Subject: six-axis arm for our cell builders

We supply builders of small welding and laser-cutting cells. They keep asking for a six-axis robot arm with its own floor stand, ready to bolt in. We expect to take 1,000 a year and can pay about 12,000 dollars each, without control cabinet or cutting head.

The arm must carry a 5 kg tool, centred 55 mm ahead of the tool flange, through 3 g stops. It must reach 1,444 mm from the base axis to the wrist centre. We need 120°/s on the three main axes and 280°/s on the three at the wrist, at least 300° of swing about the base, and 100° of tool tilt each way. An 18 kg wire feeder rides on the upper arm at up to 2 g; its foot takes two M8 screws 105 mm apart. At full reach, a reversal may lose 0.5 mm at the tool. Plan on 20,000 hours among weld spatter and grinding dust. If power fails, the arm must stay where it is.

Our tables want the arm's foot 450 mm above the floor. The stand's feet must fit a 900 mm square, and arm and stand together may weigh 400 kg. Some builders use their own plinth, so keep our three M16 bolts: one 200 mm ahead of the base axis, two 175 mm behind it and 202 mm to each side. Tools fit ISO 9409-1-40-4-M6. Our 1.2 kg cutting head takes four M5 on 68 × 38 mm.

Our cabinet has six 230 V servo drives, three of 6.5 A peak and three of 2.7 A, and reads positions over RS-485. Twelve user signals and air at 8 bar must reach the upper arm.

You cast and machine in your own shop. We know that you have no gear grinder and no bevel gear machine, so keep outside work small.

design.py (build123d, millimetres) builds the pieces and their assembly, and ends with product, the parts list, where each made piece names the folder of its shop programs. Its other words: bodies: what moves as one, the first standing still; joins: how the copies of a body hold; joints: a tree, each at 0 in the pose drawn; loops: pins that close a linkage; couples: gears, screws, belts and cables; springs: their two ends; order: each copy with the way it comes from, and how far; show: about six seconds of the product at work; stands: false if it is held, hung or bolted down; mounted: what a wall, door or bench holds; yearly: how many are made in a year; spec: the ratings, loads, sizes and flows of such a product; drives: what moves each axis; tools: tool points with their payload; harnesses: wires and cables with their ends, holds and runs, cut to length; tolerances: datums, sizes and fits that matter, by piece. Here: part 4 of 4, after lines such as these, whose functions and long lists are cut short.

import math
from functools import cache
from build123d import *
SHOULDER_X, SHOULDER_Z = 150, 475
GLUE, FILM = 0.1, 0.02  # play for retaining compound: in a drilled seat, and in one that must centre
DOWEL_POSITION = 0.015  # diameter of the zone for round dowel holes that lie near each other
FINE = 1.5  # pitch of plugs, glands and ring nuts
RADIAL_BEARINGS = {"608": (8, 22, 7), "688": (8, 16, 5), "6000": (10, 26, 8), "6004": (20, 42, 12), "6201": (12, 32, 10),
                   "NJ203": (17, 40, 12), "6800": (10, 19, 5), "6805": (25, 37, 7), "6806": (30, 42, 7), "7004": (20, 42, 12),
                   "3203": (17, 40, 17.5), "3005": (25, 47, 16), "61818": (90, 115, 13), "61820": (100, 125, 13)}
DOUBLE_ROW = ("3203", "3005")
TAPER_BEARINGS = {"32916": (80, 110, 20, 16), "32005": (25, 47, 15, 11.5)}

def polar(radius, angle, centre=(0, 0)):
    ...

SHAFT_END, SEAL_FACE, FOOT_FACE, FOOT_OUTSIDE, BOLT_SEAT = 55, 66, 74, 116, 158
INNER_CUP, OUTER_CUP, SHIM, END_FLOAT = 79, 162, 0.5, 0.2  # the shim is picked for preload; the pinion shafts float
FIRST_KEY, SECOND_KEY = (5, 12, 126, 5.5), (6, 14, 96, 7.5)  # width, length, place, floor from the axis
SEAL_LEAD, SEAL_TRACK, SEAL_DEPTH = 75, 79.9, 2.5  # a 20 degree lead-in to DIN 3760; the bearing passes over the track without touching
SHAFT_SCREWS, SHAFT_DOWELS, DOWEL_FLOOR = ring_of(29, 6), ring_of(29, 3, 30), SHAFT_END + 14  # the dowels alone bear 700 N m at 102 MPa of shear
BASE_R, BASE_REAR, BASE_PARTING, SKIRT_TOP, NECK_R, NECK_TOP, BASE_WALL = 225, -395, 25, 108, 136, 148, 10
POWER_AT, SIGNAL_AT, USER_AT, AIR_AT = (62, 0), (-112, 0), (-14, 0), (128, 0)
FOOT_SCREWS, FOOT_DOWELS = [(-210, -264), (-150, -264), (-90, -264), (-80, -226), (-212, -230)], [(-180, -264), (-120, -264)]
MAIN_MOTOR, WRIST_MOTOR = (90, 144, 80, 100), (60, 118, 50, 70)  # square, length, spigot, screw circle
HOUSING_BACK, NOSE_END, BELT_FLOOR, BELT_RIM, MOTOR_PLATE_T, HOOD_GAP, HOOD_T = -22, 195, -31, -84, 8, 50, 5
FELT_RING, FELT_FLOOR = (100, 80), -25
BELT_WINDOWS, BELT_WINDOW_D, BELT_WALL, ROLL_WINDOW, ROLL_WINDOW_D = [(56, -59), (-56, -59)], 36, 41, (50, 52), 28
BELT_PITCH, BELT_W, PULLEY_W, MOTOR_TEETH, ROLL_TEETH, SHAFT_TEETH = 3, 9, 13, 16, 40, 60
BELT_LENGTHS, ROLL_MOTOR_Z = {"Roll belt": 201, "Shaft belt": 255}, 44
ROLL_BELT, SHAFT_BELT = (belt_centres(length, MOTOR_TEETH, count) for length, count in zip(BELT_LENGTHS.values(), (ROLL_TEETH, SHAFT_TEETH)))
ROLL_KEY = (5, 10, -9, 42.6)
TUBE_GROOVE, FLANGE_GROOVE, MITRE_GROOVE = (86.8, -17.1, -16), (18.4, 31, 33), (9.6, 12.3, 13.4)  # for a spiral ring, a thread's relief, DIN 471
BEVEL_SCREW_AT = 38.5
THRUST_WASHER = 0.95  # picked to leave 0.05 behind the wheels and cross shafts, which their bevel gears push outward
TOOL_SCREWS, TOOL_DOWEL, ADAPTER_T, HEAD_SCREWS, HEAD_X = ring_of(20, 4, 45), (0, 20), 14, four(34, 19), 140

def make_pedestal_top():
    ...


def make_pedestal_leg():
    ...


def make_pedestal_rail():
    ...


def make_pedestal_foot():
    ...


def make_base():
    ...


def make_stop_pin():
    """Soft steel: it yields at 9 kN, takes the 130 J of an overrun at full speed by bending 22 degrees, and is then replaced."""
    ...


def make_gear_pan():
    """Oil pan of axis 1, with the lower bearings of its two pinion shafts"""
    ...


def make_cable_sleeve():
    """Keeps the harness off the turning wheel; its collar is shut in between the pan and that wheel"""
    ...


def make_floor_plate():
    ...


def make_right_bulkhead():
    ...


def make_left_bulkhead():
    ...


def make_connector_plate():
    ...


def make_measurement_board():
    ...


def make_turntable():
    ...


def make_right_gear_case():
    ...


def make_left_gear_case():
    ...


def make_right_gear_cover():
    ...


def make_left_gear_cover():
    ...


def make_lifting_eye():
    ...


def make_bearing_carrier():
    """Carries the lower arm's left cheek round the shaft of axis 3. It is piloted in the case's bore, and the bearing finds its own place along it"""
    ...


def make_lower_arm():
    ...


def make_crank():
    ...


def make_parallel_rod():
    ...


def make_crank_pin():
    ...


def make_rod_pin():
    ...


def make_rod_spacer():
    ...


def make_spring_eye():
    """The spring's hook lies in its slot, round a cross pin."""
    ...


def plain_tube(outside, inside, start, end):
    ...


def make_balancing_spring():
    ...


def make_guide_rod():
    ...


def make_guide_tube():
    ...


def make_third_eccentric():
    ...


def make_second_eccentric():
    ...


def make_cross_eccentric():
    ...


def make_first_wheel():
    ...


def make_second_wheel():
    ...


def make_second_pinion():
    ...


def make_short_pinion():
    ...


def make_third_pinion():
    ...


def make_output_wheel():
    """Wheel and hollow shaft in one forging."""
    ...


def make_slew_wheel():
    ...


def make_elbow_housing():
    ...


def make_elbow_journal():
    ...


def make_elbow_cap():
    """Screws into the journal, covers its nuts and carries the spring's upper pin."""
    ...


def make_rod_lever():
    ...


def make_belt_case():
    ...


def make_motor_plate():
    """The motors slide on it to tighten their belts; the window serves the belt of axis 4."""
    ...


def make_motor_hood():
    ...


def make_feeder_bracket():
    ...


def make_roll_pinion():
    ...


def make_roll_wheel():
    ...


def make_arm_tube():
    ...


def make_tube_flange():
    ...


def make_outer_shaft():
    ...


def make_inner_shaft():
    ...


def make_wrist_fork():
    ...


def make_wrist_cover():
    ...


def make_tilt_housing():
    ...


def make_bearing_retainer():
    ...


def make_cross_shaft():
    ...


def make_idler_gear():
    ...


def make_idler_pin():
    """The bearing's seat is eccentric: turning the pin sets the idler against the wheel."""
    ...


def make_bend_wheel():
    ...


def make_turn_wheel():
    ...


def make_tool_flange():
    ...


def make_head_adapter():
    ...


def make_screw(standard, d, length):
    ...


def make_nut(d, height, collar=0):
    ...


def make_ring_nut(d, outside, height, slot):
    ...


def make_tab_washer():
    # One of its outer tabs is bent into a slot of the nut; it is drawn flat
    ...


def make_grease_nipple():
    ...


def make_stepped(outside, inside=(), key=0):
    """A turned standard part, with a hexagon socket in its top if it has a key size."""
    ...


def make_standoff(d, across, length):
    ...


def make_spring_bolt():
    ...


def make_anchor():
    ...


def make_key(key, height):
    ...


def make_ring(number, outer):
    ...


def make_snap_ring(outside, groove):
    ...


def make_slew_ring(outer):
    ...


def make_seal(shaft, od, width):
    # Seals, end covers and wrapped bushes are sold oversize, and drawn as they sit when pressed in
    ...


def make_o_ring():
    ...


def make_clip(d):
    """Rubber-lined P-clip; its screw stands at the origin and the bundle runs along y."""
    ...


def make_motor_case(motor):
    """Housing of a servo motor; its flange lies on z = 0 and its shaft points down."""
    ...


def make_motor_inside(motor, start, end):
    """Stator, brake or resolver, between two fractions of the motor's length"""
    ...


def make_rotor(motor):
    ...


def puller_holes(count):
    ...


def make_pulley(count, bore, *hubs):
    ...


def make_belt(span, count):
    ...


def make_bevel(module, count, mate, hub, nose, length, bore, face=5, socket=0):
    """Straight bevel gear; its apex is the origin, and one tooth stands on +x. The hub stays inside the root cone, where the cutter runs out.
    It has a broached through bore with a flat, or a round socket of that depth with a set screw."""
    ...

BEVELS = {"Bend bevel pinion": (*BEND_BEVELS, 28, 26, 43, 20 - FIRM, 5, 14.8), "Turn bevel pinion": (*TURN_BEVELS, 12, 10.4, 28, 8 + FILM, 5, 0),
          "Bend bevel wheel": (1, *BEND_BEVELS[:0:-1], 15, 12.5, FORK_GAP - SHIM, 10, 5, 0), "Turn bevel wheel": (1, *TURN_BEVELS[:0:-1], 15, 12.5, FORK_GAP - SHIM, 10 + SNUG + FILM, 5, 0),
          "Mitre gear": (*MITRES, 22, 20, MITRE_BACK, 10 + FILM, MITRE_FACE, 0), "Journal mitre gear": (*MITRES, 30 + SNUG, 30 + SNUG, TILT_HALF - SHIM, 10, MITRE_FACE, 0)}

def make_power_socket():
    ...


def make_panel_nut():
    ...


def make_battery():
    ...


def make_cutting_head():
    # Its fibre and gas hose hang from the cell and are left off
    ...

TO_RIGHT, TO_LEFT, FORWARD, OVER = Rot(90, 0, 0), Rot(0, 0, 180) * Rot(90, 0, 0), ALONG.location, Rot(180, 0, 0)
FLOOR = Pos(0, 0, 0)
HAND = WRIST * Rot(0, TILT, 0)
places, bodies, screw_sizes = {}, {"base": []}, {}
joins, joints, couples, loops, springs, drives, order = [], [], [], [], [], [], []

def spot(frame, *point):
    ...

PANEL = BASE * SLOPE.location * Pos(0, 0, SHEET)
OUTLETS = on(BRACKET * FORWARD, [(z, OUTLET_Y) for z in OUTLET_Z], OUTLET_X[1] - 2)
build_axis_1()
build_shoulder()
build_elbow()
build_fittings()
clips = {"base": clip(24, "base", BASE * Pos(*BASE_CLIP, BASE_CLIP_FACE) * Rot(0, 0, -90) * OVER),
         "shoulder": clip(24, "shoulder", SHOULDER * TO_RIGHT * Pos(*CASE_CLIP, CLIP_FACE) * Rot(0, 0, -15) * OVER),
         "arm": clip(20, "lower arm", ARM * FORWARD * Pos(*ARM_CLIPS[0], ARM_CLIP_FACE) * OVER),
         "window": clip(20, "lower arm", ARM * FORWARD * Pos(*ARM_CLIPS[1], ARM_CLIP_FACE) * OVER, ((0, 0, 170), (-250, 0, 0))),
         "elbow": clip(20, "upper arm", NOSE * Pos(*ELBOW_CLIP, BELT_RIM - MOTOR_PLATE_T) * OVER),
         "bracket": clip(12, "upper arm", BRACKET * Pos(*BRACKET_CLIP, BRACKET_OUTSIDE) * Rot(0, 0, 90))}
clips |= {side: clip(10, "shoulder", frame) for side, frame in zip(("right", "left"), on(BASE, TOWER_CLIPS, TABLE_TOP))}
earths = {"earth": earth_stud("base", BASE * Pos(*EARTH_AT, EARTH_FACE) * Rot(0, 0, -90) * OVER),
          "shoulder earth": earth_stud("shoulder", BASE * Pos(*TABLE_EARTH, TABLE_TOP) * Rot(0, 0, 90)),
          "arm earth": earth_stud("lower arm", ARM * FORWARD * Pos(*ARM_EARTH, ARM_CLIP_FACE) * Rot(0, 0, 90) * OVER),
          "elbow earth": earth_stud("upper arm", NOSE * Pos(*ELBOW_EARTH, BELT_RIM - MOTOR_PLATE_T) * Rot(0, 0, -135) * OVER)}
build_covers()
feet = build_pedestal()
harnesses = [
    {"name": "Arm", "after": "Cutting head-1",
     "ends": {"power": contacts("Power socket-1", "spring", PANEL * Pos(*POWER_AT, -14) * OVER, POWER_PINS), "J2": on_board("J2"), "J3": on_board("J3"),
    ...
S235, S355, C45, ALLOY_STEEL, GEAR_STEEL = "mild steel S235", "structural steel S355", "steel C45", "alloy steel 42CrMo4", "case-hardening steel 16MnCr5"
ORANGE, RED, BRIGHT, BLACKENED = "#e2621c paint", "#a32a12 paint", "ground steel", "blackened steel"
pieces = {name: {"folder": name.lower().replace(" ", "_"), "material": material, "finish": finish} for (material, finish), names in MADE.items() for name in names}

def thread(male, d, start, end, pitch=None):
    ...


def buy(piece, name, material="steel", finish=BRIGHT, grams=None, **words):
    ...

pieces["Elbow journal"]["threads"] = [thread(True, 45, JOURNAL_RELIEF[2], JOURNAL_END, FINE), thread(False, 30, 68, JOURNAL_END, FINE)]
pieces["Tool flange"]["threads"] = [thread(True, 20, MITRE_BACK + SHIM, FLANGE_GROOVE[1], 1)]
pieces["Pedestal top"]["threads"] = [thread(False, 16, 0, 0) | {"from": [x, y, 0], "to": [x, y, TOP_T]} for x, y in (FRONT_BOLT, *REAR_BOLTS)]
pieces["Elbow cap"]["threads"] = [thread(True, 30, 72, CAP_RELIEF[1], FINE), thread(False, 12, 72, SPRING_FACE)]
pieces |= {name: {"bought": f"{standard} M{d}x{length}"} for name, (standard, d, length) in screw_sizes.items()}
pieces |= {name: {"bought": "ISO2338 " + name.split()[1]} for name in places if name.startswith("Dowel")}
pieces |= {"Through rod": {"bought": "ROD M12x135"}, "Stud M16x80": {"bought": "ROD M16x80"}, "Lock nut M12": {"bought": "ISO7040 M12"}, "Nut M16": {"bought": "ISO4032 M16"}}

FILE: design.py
for painted in ("Cap screw M8x40", "Cap screw M12x50", "Hexagon bolt M10x20", "Button screw M4x10"):
    pieces[painted]["finish"] = "#b04812 paint"
BEARING_KINDS = {"NJ203": "cylindrical roller bearing, C 17 kN,", "7004": "sealed angular contact ball bearing, matched back to back with light preload,",
                 **dict.fromkeys(DOUBLE_ROW, "sealed double-row ball bearing"), **dict.fromkeys(TAPER_BEARINGS, "taper roller bearing, class P5,")}
for ring in ("outer", "inner"):
    for number, (bore, od, width, *_) in (RADIAL_BEARINGS | TAPER_BEARINGS).items():
        kind = BEARING_KINDS.get(number, "sealed ball bearing" if bore > 25 else None)
        buy(f"Bearing {number} {ring} ring", f"{kind} {number}, {bore} x {od} x {width}" if kind else f"BEARING {number}", "bearing steel 100Cr6")
    buy(f"Slew bearing {ring} ring", "bolted crossed roller bearing 115 x 240 x 28, sealed, plain holes in both rings, static 135 kN", "bearing steel", grams=4000 if ring == "outer" else 2800)
for kind, name, masses in (("Main", "AC servo motor 90 square, 230 V 1000 W, 3.18 N m, 3000 rpm, 4 A, with pinion, shaft oil seal, brake and resolver", (1200, 900, 1500, 700, 200)),
                           ("Wrist", "AC servo motor 60 square, 230 V 300 W, 0.95 N m, 3000 rpm, 1.4 A, with brake and resolver, shaft 8 x 42, slotted flange and tapped end cap to order", (400, 280, 550, 280, 90))):
    for part, finish, grams in zip(("motor", "rotor", "motor stator", "motor brake", "motor resolver"), (ORANGE, BRIGHT, "copper", BLACKENED, "brass"), masses):
        buy(f"{kind} {part}", name, "aluminium" if part == "motor" else "steel", finish, grams)
pieces["Wrist motor"]["threads"] = [thread(False, 5, WRIST_MOTOR[1], WRIST_MOTOR[1] - 8.5)]
for piece, count, bore in (("Motor", MOTOR_TEETH, 8), ("Roll", ROLL_TEETH, 10), ("Bend", SHAFT_TEETH, 20), ("Turn", SHAFT_TEETH, 8)):
    buy(f"{piece} pulley", f"timing pulley GT3 3 mm, {count} teeth, 9 mm belt, bore {bore} with " + ("one flange and two M3 threads" if piece == "Motor" else "a flat and two M4 puller threads"),
        "aluminium", "aluminium", threads=[thread(False, 4, 0, 0) | {"from": [x, y, -PULLEY_W / 2], "to": [x, y, PULLEY_W / 2]} for x, y in puller_holes(count)])
pieces["Motor pulley"]["threads"] = [thread(False, 3, 0, 0) | {"from": [*polar(7, angle), -9.5], "to": [*polar(4, angle), -9.5]} for angle in (0, 90)]
pieces |= {"Set screw M3x3": {"bought": "ISO4026 M3x3"}, "Set screw M4x4": {"bought": "ISO4026 M4x4"}, "Drain screw": {"bought": "ISO4026 M6x6"}, "Washer M4": {"bought": "ISO7089 M4"}}
for piece, length in BELT_LENGTHS.items():
    buy(piece, f"timing belt GT3 3 mm, 9 wide, endless, {length} long", "rubber", "black rubber", 5, flexible=True)
for piece, (module, count, mate, hub, _, length, bore, face, socket) in BEVELS.items():  # a gear maker cuts them to order: the shop has no bevel gear machine
    buy(piece, f"hardened bevel gear, module {module}, {count} teeth, lapped with its mate of {mate}, face {face}, hub {hub:g}, mounting distance {length:g}, bore {bore:g} "
        + (f"x {socket} deep with a set screw thread" if socket else "through with a flat"))
pieces["Bend bevel pinion"]["threads"] = [thread(False, 4, 0, 0) | {"from": [14, 0, BEVEL_SCREW_AT], "to": [10, 0, BEVEL_SCREW_AT]}]
BEVEL_SHIMS = {8: 10.4, 10: 12.5, 20: 26}
for bore, od in BEVEL_SHIMS.items():
    buy(f"Bevel shim {bore}", f"shim ring {bore} x {od}, graded 0.2 to 0.8 thick in steps of 0.02")
for size in ("6x6x14", "5x5x12", "5x3x10"):
    buy(f"Key {size}", f"parallel key DIN 6885{'-3' * (size == '5x3x10')} A {size}", C45)
for size in (10, 12, 20, 24):
    buy(f"Harness clip {size}", f"cushioned harness clamp for a {size} mm bundle, band 12 wide, M5", "zinc steel", "zinc steel", 14)
buy("Needle bearing", "drawn cup needle bearing HK1010, 10 x 14 x 10", "bearing steel", grams=4)
buy("Shaft seal 80", "rotary shaft seal 80 x 100 x 10, type A, nbr", "rubber NBR", "black rubber", 60)
buy("Shaft seal 32", "rotary shaft seal 32 x 47 x 6, type A, nbr", "rubber NBR", "black rubber", 11)
buy("Felt ring", "felt ring 80 x 100 x 2.5, oiled", "felt", "grey felt")
buy("Grease nipple", "funnel grease nipple DIN 3405 A, M6", finish="zinc steel", threads=[thread(True, 6, 0, -6)])
for size in (BELT_WINDOW_D, ROLL_WINDOW_D):
    buy(f"Window plug {size}", f"ribbed push-in plug for a {size} mm hole", "rubber NBR", "black rubber")
buy("Shaft seal 25", "rotary shaft seal 25 x 35 x 7, type A, nbr", "rubber NBR", "black rubber", 7)
buy("Motor O-ring", "ORING 76x2", "rubber NBR", "black rubber")
buy("Centre cap", "end cover seal VK 120 x 12, rubber-covered steel", "rubber NBR", "#96602f paint", 130)
buy("Grease plug", "blanking plug for a 24 mm hole", "rubber NBR", "black rubber")
buy("Grommet", "cable grommet 9 mm for a 14 mm hole", "rubber NBR", "black rubber")
buy("Rubber buffer", "rubber stop buffer 20 x 15, stud M6 x 10", "rubber NR", "black rubber", 14, threads=[thread(True, 6, 0, -10)])
buy("Oil plug", "screw plug DIN908 M16x1.5 with sealing collar", finish=ORANGE, threads=[thread(True, 16, 0, -12, FINE)])
buy("Preload shim", "shim ring 100 x 110 x 0.5")
buy("Idler spacer", "shim ring 8 x 12 x 1.9")
for bore, od in ((10, 22), (26, 44)):
    buy(f"Thrust washer {bore}", f"bronze thrust washer {bore} x {od}, graded 0.8 to 1.2 thick", "phosphor bronze", "bronze")
buy("Arm stop pin", "hardened dowel pin 12 m6 x 40, ISO 8734", "bearing steel 100Cr6")
buy("Buffer sleeve", "rubber buffer sleeve 12 x 24 x 16, 90 Shore A", "rubber NBR", "black rubber")
buy("Circlip 10", "shaft circlip DIN 471 10 x 1", "spring steel", BLACKENED, flexible=True)
buy("Circlip 89", "spiral circlip, light duty, for a 3 1/2 inch shaft, 1 thick", "spring steel", BLACKENED, flexible=True)
buy("Spring bolt", "hexagon shoulder bolt 16 x 16, M12, 10.9", finish=ORANGE, threads=[thread(True, 12, 0, -18)])
buy("Spring pin", "shoulder screw 16 x 16, M12, ISO 7379, 12.9", finish=ORANGE, threads=[thread(True, 12, 0, -18)])
buy("Spring bush", "wrapped bush 16 x 18 x 15, greased bronze", "phosphor bronze", "bronze")
buy("Ring nut", "slotted lock nut KM9, M45 x 1.5", finish=ORANGE, threads=[thread(False, 45, 0, 10, FINE)])
buy("Tab washer", "tab washer MB9, DIN 5406", finish="zinc steel")
buy("Flange nut", "slotted lock nut KM4, M20 x 1", threads=[thread(False, 20, 0, 6, 1)])
buy("Pin washer", "large washer ISO 7093 M8", finish="zinc steel")
buy("Power socket", "heavy-duty panel socket size 10 B, 42 crimp contacts and a leading PE contact, 250 V 10 A", "aluminium", "grey paint", 190)
for piece, pins, amps in (("Signal socket", 12, 3), ("Link socket", 7, 5)):  # neither takes the other's plug
    buy(piece, f"circular panel socket M16, {pins} crimp contacts, 60 V {amps} A", "brass", "nickel", 30, threads=[thread(True, 16, 0, -30, FINE)])
buy("Air port", "bulkhead push-in fitting M16x1.5 for 8 mm hose, 10 bar", "brass", "nickel", threads=[thread(True, 16, 0, -30, FINE)])
buy("Panel nut", "hex lock nut M16x1.5, 19 across flats, 2.8 high", "brass", "nickel", threads=[thread(False, 16, 0, 2.8, FINE)])
buy("Battery", "lithium primary battery pack 3.6 V 5 Ah, fused, with mounting ears", "ABS", "blue plastic", 50)
buy("Board standoff", "male-female hexagon standoff M3 x 10 + 4", "brass", "brass", threads=[thread(True, 3, 0, -4), thread(False, 3, 10, 2.8)])
buy("Hood standoff", "male-female hexagon standoff M5 x 50 + 8", "brass", "nickel", threads=[thread(True, 5, 0, -8), thread(False, 5, HOOD_GAP, HOOD_GAP - 12)])
buy("Cutting head", "laser cutting head with collimator, for a pulsed Nd:YAG fibre", "aluminium", "aluminium", 900)
buy("Cutting nozzle", pieces["Cutting head"]["bought"], "brass", "brass", 100)
buy("Floor anchor", "wedge anchor M16 with nut and washer", finish=RED)


def close_dowels(frame, dowels, face, depth):
    """Dowel holes that are reamed in one set-up and held close to each other. Their face and the first two are the datums."""
    axes = [spot(frame, x, y, face + depth) for x, y in dowels]
    return {"datums": [spot(frame, *polar(7, 0, dowels[0]), face), *axes[:2]],
            "features": [{"at": at, "position": DOWEL_POSITION} for at in axes]}


# The 10 mm dowels carry torque, so all their holes are round. Only those of the left foot can be reached to ream them together.
tolerances = {"Right gear case": close_dowels(FLOOR, FOOT_DOWELS, FOOT_FACE, 8),
              "Turntable": close_dowels(Pos(SHOULDER_X, 0, SHOULDER_Z) * TO_RIGHT, FOOT_DOWELS, FOOT_FACE, -8),
              "Output wheel": close_dowels(FLOOR, SHAFT_DOWELS, SHAFT_END, 8),
              "Lower arm": close_dowels(TO_RIGHT, SHAFT_DOWELS, SHAFT_END, -8),
              "Crank": close_dowels(FLOOR, SHAFT_DOWELS, SHAFT_END, -8),
              "together": [["Turntable", "Left gear case"]]}


def copies(piece, shape):
    return [place * shape for place in places[piece]]


def screw_copies(piece):
    return copies(piece, make_screw(*screw_sizes[piece]))


if __name__ == "__main__":
    assembly = Compound(children=[
        *copies("Pedestal top", make_pedestal_top()),  # Pedestal top
        *copies("Pedestal leg", make_pedestal_leg()),  # Pedestal leg
        *copies("Pedestal rail", make_pedestal_rail()),  # Pedestal rail
        *copies("Pedestal foot", make_pedestal_foot()),  # Pedestal foot
        *copies("Base", make_base()),  # Base
        *copies("Gear pan", make_gear_pan()),  # Gear pan
        *copies("Cable sleeve", make_cable_sleeve()),  # Cable sleeve
        *copies("Floor plate", make_floor_plate()),  # Floor plate
        *copies("Connector plate", make_connector_plate()),  # Connector plate
        *copies("Measurement board", make_measurement_board()),  # Measurement board
        *copies("Turntable", make_turntable()),  # Turntable
        *copies("Right gear case", make_right_gear_case()),  # Right gear case
        *copies("Left gear case", make_left_gear_case()),  # Left gear case
        *copies("Right gear cover", make_right_gear_cover()),  # Right gear cover
        *copies("Left gear cover", make_left_gear_cover()),  # Left gear cover
        *copies("Lifting eye", make_lifting_eye()),  # Lifting eye
        *copies("Bearing carrier", make_bearing_carrier()),  # Bearing carrier
        *copies("First wheel", make_first_wheel()),  # First wheel
        *copies("Second wheel", make_second_wheel()),  # Second wheel
        *copies("Second pinion", make_second_pinion()),  # Second pinion
        *copies("Short pinion", make_short_pinion()),  # Short pinion
        *copies("Third pinion", make_third_pinion()),  # Third pinion
        *copies("Output wheel", make_output_wheel()),  # Output wheel
        *copies("Slew wheel", make_slew_wheel()),  # Slew wheel
        *copies("Lower arm", make_lower_arm()),  # Lower arm
        *copies("Crank", make_crank()),  # Crank
        *copies("Parallel rod", make_parallel_rod()),  # Parallel rod
        *copies("Crank pin", make_crank_pin()),  # Crank pin
        *copies("Rod pin", make_rod_pin()),  # Rod pin
        *copies("Rod spacer", make_rod_spacer()),  # Rod spacer
        *copies("Rod lever", make_rod_lever()),  # Rod lever
        *copies("Spring eye", make_spring_eye()),  # Spring eye
        *copies("Balancing spring", make_balancing_spring()),  # Balancing spring
        *copies("Guide rod", make_guide_rod()),  # Guide rod
        *copies("Guide tube", make_guide_tube()),  # Guide tube
        *copies("Elbow housing", make_elbow_housing()),  # Elbow housing
        *copies("Elbow journal", make_elbow_journal()),  # Elbow journal
        *copies("Elbow cap", make_elbow_cap()),  # Elbow cap
        *copies("Belt case", make_belt_case()),  # Belt case
        *copies("Motor plate", make_motor_plate()),  # Motor plate
        *copies("Motor hood", make_motor_hood()),  # Motor hood
        *copies("Feeder bracket", make_feeder_bracket()),  # Feeder bracket
        *copies("Roll pinion", make_roll_pinion()),  # Roll pinion
        *copies("Roll wheel", make_roll_wheel()),  # Roll wheel
        *copies("Arm tube", make_arm_tube()),  # Arm tube
        *copies("Tube flange", make_tube_flange()),  # Tube flange
        *copies("Outer shaft", make_outer_shaft()),  # Outer shaft
        *copies("Inner shaft", make_inner_shaft()),  # Inner shaft
        *copies("Wrist fork", make_wrist_fork()),  # Wrist fork
        *copies("Wrist cover", make_wrist_cover()),  # Wrist cover
        *copies("Tilt housing", make_tilt_housing()),  # Tilt housing
        *copies("Bearing retainer", make_bearing_retainer()),  # Bearing retainer
        *copies("Cross shaft", make_cross_shaft()),  # Cross shaft
        *copies("Idler gear", make_idler_gear()),  # Idler gear
        *copies("Bend wheel", make_bend_wheel()),  # Bend wheel
        *copies("Turn wheel", make_turn_wheel()),  # Turn wheel
        *copies("Tool flange", make_tool_flange()),  # Tool flange
        *copies("Head adapter", make_head_adapter()),  # Head adapter
        *copies("Stop pin", make_stop_pin()),  # Stop pin
        *copies("Right bulkhead", make_right_bulkhead()),  # Right bulkhead
        *copies("Left bulkhead", make_left_bulkhead()),  # Left bulkhead
        *copies("Third eccentric", make_third_eccentric()),  # Third eccentric
        *copies("Second eccentric", make_second_eccentric()),  # Second eccentric
        *copies("Cross eccentric", make_cross_eccentric()),  # Cross eccentric
        *copies("Idler pin", make_idler_pin()),  # Idler pin
        *copies("Air port", make_stepped([(16, -30, 0), (21, 0, 14)], [(6.5, -30, 3), (11.5, 3, 14)])),  # Air port
        *copies("Arm stop pin", make_stepped([(12, -23, 17)])),  # Arm stop pin
        *copies("Battery", make_battery()),  # Battery
        *copies("Bearing 3005 inner ring", make_ring("3005", False)),  # Bearing 3005 inner ring
        *copies("Bearing 3005 outer ring", make_ring("3005", True)),  # Bearing 3005 outer ring
        *copies("Bearing 32005 inner ring", make_ring("32005", False)),  # Bearing 32005 inner ring
        *copies("Bearing 32005 outer ring", make_ring("32005", True)),  # Bearing 32005 outer ring
        *copies("Bearing 3203 inner ring", make_ring("3203", False)),  # Bearing 3203 inner ring
        *copies("Bearing 3203 outer ring", make_ring("3203", True)),  # Bearing 3203 outer ring
        *copies("Bearing 32916 inner ring", make_ring("32916", False)),  # Bearing 32916 inner ring
        *copies("Bearing 32916 outer ring", make_ring("32916", True)),  # Bearing 32916 outer ring
        *copies("Bearing 6000 inner ring", make_ring("6000", False)),  # Bearing 6000 inner ring
        *copies("Bearing 6000 outer ring", make_ring("6000", True)),  # Bearing 6000 outer ring
        *copies("Bearing 6004 inner ring", make_ring("6004", False)),  # Bearing 6004 inner ring
        *copies("Bearing 6004 outer ring", make_ring("6004", True)),  # Bearing 6004 outer ring
        *copies("Bearing 608 inner ring", make_ring("608", False)),  # Bearing 608 inner ring
        *copies("Bearing 608 outer ring", make_ring("608", True)),  # Bearing 608 outer ring

        *copies("Bearing 61818 inner ring", make_ring("61818", False)),  # Bearing 61818 inner ring
        *copies("Bearing 61818 outer ring", make_ring("61818", True)),  # Bearing 61818 outer ring
        *copies("Bearing 61820 inner ring", make_ring("61820", False)),  # Bearing 61820 inner ring
        *copies("Bearing 61820 outer ring", make_ring("61820", True)),  # Bearing 61820 outer ring
        *copies("Bearing 6201 inner ring", make_ring("6201", False)),  # Bearing 6201 inner ring
        *copies("Bearing 6201 outer ring", make_ring("6201", True)),  # Bearing 6201 outer ring
        *copies("Bearing 6800 inner ring", make_ring("6800", False)),  # Bearing 6800 inner ring
        *copies("Bearing 6800 outer ring", make_ring("6800", True)),  # Bearing 6800 outer ring
        *copies("Bearing 6805 inner ring", make_ring("6805", False)),  # Bearing 6805 inner ring
        *copies("Bearing 6805 outer ring", make_ring("6805", True)),  # Bearing 6805 outer ring
        *copies("Bearing 6806 inner ring", make_ring("6806", False)),  # Bearing 6806 inner ring
        *copies("Bearing 6806 outer ring", make_ring("6806", True)),  # Bearing 6806 outer ring
        *copies("Bearing 688 inner ring", make_ring("688", False)),  # Bearing 688 inner ring
        *copies("Bearing 688 outer ring", make_ring("688", True)),  # Bearing 688 outer ring
        *copies("Bearing 7004 inner ring", make_ring("7004", False)),  # Bearing 7004 inner ring
        *copies("Bearing 7004 outer ring", make_ring("7004", True)),  # Bearing 7004 outer ring
        *copies("Bearing NJ203 inner ring", make_ring("NJ203", False)),  # Bearing NJ203 inner ring
        *copies("Bearing NJ203 outer ring", make_ring("NJ203", True)),  # Bearing NJ203 outer ring
        *copies("Bend bevel pinion", make_bevel(*BEVELS["Bend bevel pinion"])),  # Bend bevel pinion
        *copies("Bend bevel wheel", make_bevel(*BEVELS["Bend bevel wheel"])),  # Bend bevel wheel
        *copies("Bend pulley", make_pulley(SHAFT_TEETH, 20, (33, 6.5, 13.5), (26, 13.5, 14.5))),  # Bend pulley
        *copies("Bevel shim 10", plain_tube(BEVEL_SHIMS[10], 10.1, 0, SHIM)),  # Bevel shim 10
        *copies("Bevel shim 20", plain_tube(BEVEL_SHIMS[20], 20.1, 0, SHIM)),  # Bevel shim 20
        *copies("Bevel shim 8", plain_tube(BEVEL_SHIMS[8], 8.1, 0, SHIM)),  # Bevel shim 8
        *copies("Board standoff", make_standoff(3, 5.5, 10)),  # Board standoff
        *copies("Buffer sleeve", plain_tube(24, 12 + GLUE, 0, 16)),  # Buffer sleeve
        *copies("Centre cap", make_stepped([(120, 0, 12)], [(114, 3, 12)])),  # Centre cap
        *copies("Circlip 10", make_snap_ring(12.4, MITRE_GROOVE)),  # Circlip 10
        *copies("Circlip 89", make_snap_ring(96, TUBE_GROOVE)),  # Circlip 89
        *copies("Cutting head", make_cutting_head()),  # Cutting head
        *copies("Cutting nozzle", make_stepped([(5, -115, -100, 14), (16, -100, -70, 34), (34, -70, -62)])),  # Cutting nozzle
        *copies("Dowel 10x30", make_stepped([(10, 0, 30)])),  # Dowel 10x30
        *copies("Dowel 10x40", make_stepped([(10, 0, 40)])),  # Dowel 10x40
        *copies("Dowel 5x16", make_stepped([(5, 0, 16)])),  # Dowel 5x16
        *copies("Dowel 6x20", make_stepped([(6, 0, 20)])),  # Dowel 6x20
        *copies("Drain screw", make_stepped([(6, -6, 0)], key=3)),  # Drain screw
        *copies("Felt ring", plain_tube(*FELT_RING, 0, 2)),  # Felt ring
        *copies("Flange nut", make_ring_nut(20, 32, 6, 4)),  # Flange nut
        *copies("Floor anchor", make_anchor()),  # Floor anchor
        *copies("Grease nipple", make_grease_nipple()),  # Grease nipple
        *copies("Grease plug", make_stepped([(23.6, -3.8, -3, 25.2), (24, -3, 0), (28, 0, 1.5)])),  # Grease plug
        *copies("Grommet", make_stepped([(13, -12, -BASE_WALL, 15.6), (14, -BASE_WALL, 0), (19, 0, 2)], [(9, -12, 2)])),  # Grommet
        *copies("Harness clip 10", make_clip(10)),  # Harness clip 10
        *copies("Harness clip 12", make_clip(12)),  # Harness clip 12
        *copies("Harness clip 20", make_clip(20)),  # Harness clip 20
        *copies("Harness clip 24", make_clip(24)),  # Harness clip 24
        *copies("Hood standoff", make_standoff(5, 10, HOOD_GAP)),  # Hood standoff
        *copies("Idler spacer", plain_tube(12, 8.1, 0, 1.9)),  # Idler spacer
        *copies("Journal mitre gear", make_bevel(*BEVELS["Journal mitre gear"])),  # Journal mitre gear
        *copies("Key 5x3x10", make_key(ROLL_KEY, 3)),  # Key 5x3x10
        *copies("Key 5x5x12", make_key(FIRST_KEY, 5)),  # Key 5x5x12
        *copies("Key 6x6x14", make_key(SECOND_KEY, 6)),  # Key 6x6x14
        *copies("Link socket", make_stepped([(16, -30, 0), (21, 0, 4), (15, 4, 16)], [(11, 6, 16)])),  # Link socket
        *copies("Lock nut M12", make_nut(12, 10.8, 3.6)),  # Lock nut M12
        *copies("Main motor", make_motor_case(MAIN_MOTOR)),  # Main motor
        *copies("Main motor brake", make_motor_inside(MAIN_MOTOR, 0.6, 0.78)),  # Main motor brake
        *copies("Main motor resolver", make_motor_inside(MAIN_MOTOR, 0.8, 0.89)),  # Main motor resolver
        *copies("Main motor stator", make_motor_inside(MAIN_MOTOR, 0.12, 0.58)),  # Main motor stator
        *copies("Main rotor", make_rotor(MAIN_MOTOR)),  # Main rotor
        *copies("Mitre gear", make_bevel(*BEVELS["Mitre gear"])),  # Mitre gear
        *copies("Motor O-ring", make_o_ring()),  # Motor O-ring
        *copies("Motor pulley", make_pulley(MOTOR_TEETH, 8, (14, -12.5, -6.5))),  # Motor pulley
        *copies("Needle bearing", plain_tube(14, 10.04, 0, 10)),  # Needle bearing
        *copies("Nut M16", make_nut(16, 14.8)),  # Nut M16
        *copies("Oil plug", make_stepped([(16, -12, 0), (21, 0, 3)], key=8)),  # Oil plug
        *copies("Panel nut", make_panel_nut()),  # Panel nut
        *copies("Pin washer", plain_tube(24, 8.4, 0, 2)),  # Pin washer
        *copies("Power socket", make_power_socket()),  # Power socket
        *copies("Preload shim", plain_tube(109.8, 100, 0, SHIM)),  # Preload shim
        *copies("Ring nut", make_ring_nut(45, 65, 10, 6)),  # Ring nut
        *copies("Roll belt", make_belt(ROLL_BELT, ROLL_TEETH)),  # Roll belt
        *copies("Roll pulley", make_pulley(ROLL_TEETH, 10, (20, 6.5, 14.5))),  # Roll pulley
        *copies("Rubber buffer", make_stepped([(6, -10, 0), (20, 0, 15)])),  # Rubber buffer
        *copies("Set screw M3x3", make_stepped([(3, -3, 0)], key=1.5)),  # Set screw M3x3
        *copies("Set screw M4x4", make_stepped([(4, -4, 0)], key=2)),  # Set screw M4x4
        *copies("Shaft belt", make_belt(SHAFT_BELT, SHAFT_TEETH)),  # Shaft belt
        *copies("Shaft seal 25", make_seal(25, 35, 7)),  # Shaft seal 25
        *copies("Shaft seal 32", make_seal(32, 47, 6)),  # Shaft seal 32
        *copies("Shaft seal 80", make_seal(SEAL_TRACK, 100, 10)),  # Shaft seal 80
        *copies("Signal socket", make_stepped([(16, -30, 0), (21, 0, 4), (15, 4, 16)], [(11, 6, 16)])),  # Signal socket
        *copies("Slew bearing inner ring", make_slew_ring(False)),  # Slew bearing inner ring
        *copies("Slew bearing outer ring", make_slew_ring(True)),  # Slew bearing outer ring
        *copies("Spring bolt", make_spring_bolt()),  # Spring bolt
        *copies("Spring bush", plain_tube(18, 16, -7.5, 7.5)),  # Spring bush
        *copies("Spring pin", make_stepped([(12, -18, 0), (15.96, 0, 16), (24, 16, 27)], key=8)),  # Spring pin
        *copies("Stud M16x80", make_stepped([(16, -80, 0)])),  # Stud M16x80
        *copies("Tab washer", make_tab_washer()),  # Tab washer
        *copies("Through rod", make_stepped([(12, -135, 0)])),  # Through rod
        *copies("Thrust washer 10", plain_tube(22, 10, -THRUST_WASHER, 0)),  # Thrust washer 10
        *copies("Thrust washer 26", plain_tube(44, 26, -THRUST_WASHER, 0)),  # Thrust washer 26
        *copies("Turn bevel pinion", make_bevel(*BEVELS["Turn bevel pinion"])),  # Turn bevel pinion
        *copies("Turn bevel wheel", make_bevel(*BEVELS["Turn bevel wheel"])),  # Turn bevel wheel
        *copies("Turn pulley", make_pulley(SHAFT_TEETH, 8, (20, -13.5, -6.5), (10.4, 6.5, 7.5))),  # Turn pulley
        *copies("Washer M4", plain_tube(9, 4.3, 0, 0.8)),  # Washer M4
        *copies("Window plug 28", make_stepped([(ROLL_WINDOW_D, -7, 0), (ROLL_WINDOW_D + 4, 0, 2)])),  # Window plug 28
        *copies("Window plug 36", make_stepped([(BELT_WINDOW_D, -7, 0), (BELT_WINDOW_D + 4, 0, 2)])),  # Window plug 36
        *copies("Wrist motor", make_motor_case(WRIST_MOTOR)),  # Wrist motor
        *copies("Wrist motor brake", make_motor_inside(WRIST_MOTOR, 0.6, 0.78)),  # Wrist motor brake
        *copies("Wrist motor resolver", make_motor_inside(WRIST_MOTOR, 0.8, 0.89)),  # Wrist motor resolver
        *copies("Wrist motor stator", make_motor_inside(WRIST_MOTOR, 0.12, 0.58)),  # Wrist motor stator
        *copies("Wrist rotor", make_rotor(WRIST_MOTOR)),  # Wrist rotor
        *screw_copies("Button screw M4x10"),  # Button screw M4x10
        *screw_copies("Button screw M5x10"),  # Button screw M5x10
        *screw_copies("Button screw M5x12"),  # Button screw M5x12
        *screw_copies("Button screw M8x20"),  # Button screw M8x20
        *screw_copies("Cap screw M10x130"),  # Cap screw M10x130
        *screw_copies("Cap screw M12x50"),  # Cap screw M12x50
        *screw_copies("Cap screw M3x6"),  # Cap screw M3x6
        *screw_copies("Cap screw M4x12"),  # Cap screw M4x12
        *screw_copies("Cap screw M4x16"),  # Cap screw M4x16
        *screw_copies("Cap screw M4x25"),  # Cap screw M4x25
        *screw_copies("Cap screw M4x8"),  # Cap screw M4x8
        *screw_copies("Cap screw M5x10"),  # Cap screw M5x10
        *screw_copies("Cap screw M5x16"),  # Cap screw M5x16
        *screw_copies("Cap screw M5x20"),  # Cap screw M5x20
        *screw_copies("Cap screw M6x16"),  # Cap screw M6x16
        *screw_copies("Cap screw M6x20"),  # Cap screw M6x20
        *screw_copies("Cap screw M6x65"),  # Cap screw M6x65
        *screw_copies("Cap screw M8x25"),  # Cap screw M8x25
        *screw_copies("Cap screw M8x35"),  # Cap screw M8x35
        *screw_copies("Cap screw M8x40"),  # Cap screw M8x40
        *screw_copies("Cap screw M8x45"),  # Cap screw M8x45
        *screw_copies("Cap screw M8x90"),  # Cap screw M8x90
        *screw_copies("Countersunk screw M6x16"),  # Countersunk screw M6x16
        *screw_copies("Countersunk screw M8x25"),  # Countersunk screw M8x25
        *screw_copies("Hexagon bolt M10x20"),  # Hexagon bolt M10x20
        *screw_copies("Hexagon bolt M16x60"),  # Hexagon bolt M16x60
        *screw_copies("Hexagon bolt M8x20"),  # Hexagon bolt M8x20
    ])

PEDESTAL_GRAMS, HEAD_GRAMS = 100500, 1200  # an estimate from their sizes
product = {
    "name": "Six-axis welding robot arm",
    "yearly": 1000,
    "pieces": pieces, "bodies": bodies, "joins": joins, "joints": joints, "loops": loops, "couples": couples, "springs": springs,
    "drives": drives, "harnesses": harnesses, "order": order, "tolerances": tolerances,
    "tools": [{"on": "Tool flange-1", "at": spot(HAND, HEAD_X, 0, 0), "payload_kg": 5}],
    "stands": False, "mounted": feet + [f"Floor anchor-{k}" for k in (1, 2, 3, 4)],
    "spec": {"grams": 225000 + PEDESTAL_GRAMS + HEAD_GRAMS, "mates": [["Tool flange-1", "PCD 40"]],
             "loads": [{"on": "Tool flange-1", "newtons": 150}, {"on": "Feeder bracket-1", "newtons": 360}],  # 5 kg at 3 g; 18 kg at 2 g
             "flows": [{"of": "air", "bar": 8, "in": spot(PANEL, *AIR_AT, 8), "out": spot(OUTLETS[1], 0, 0, 8), "bore": 6}]},
    "show": [{"move": dict(zip((f"axis {k}" for k in range(1, 7)), angles)), "seconds": seconds} for *angles, seconds in (
        (-12, 0, 0, 0, 0, 0, 0.7), (-12, 13, -21, 0, 8, 0, 0.7), (12, 13, -21, 0, 8, 0, 1), (12, 0, 0, 0, 0, 0, 0.7),
        (-30, -80, -90, 0, 70, 0, 1.6), (-75, 10, -45, 80, 110, -90, 1.4), (-55, 15, -45, -40, 20, 60, 1), (0, 0, 0, 0, 0, 0, 1.2))],
}
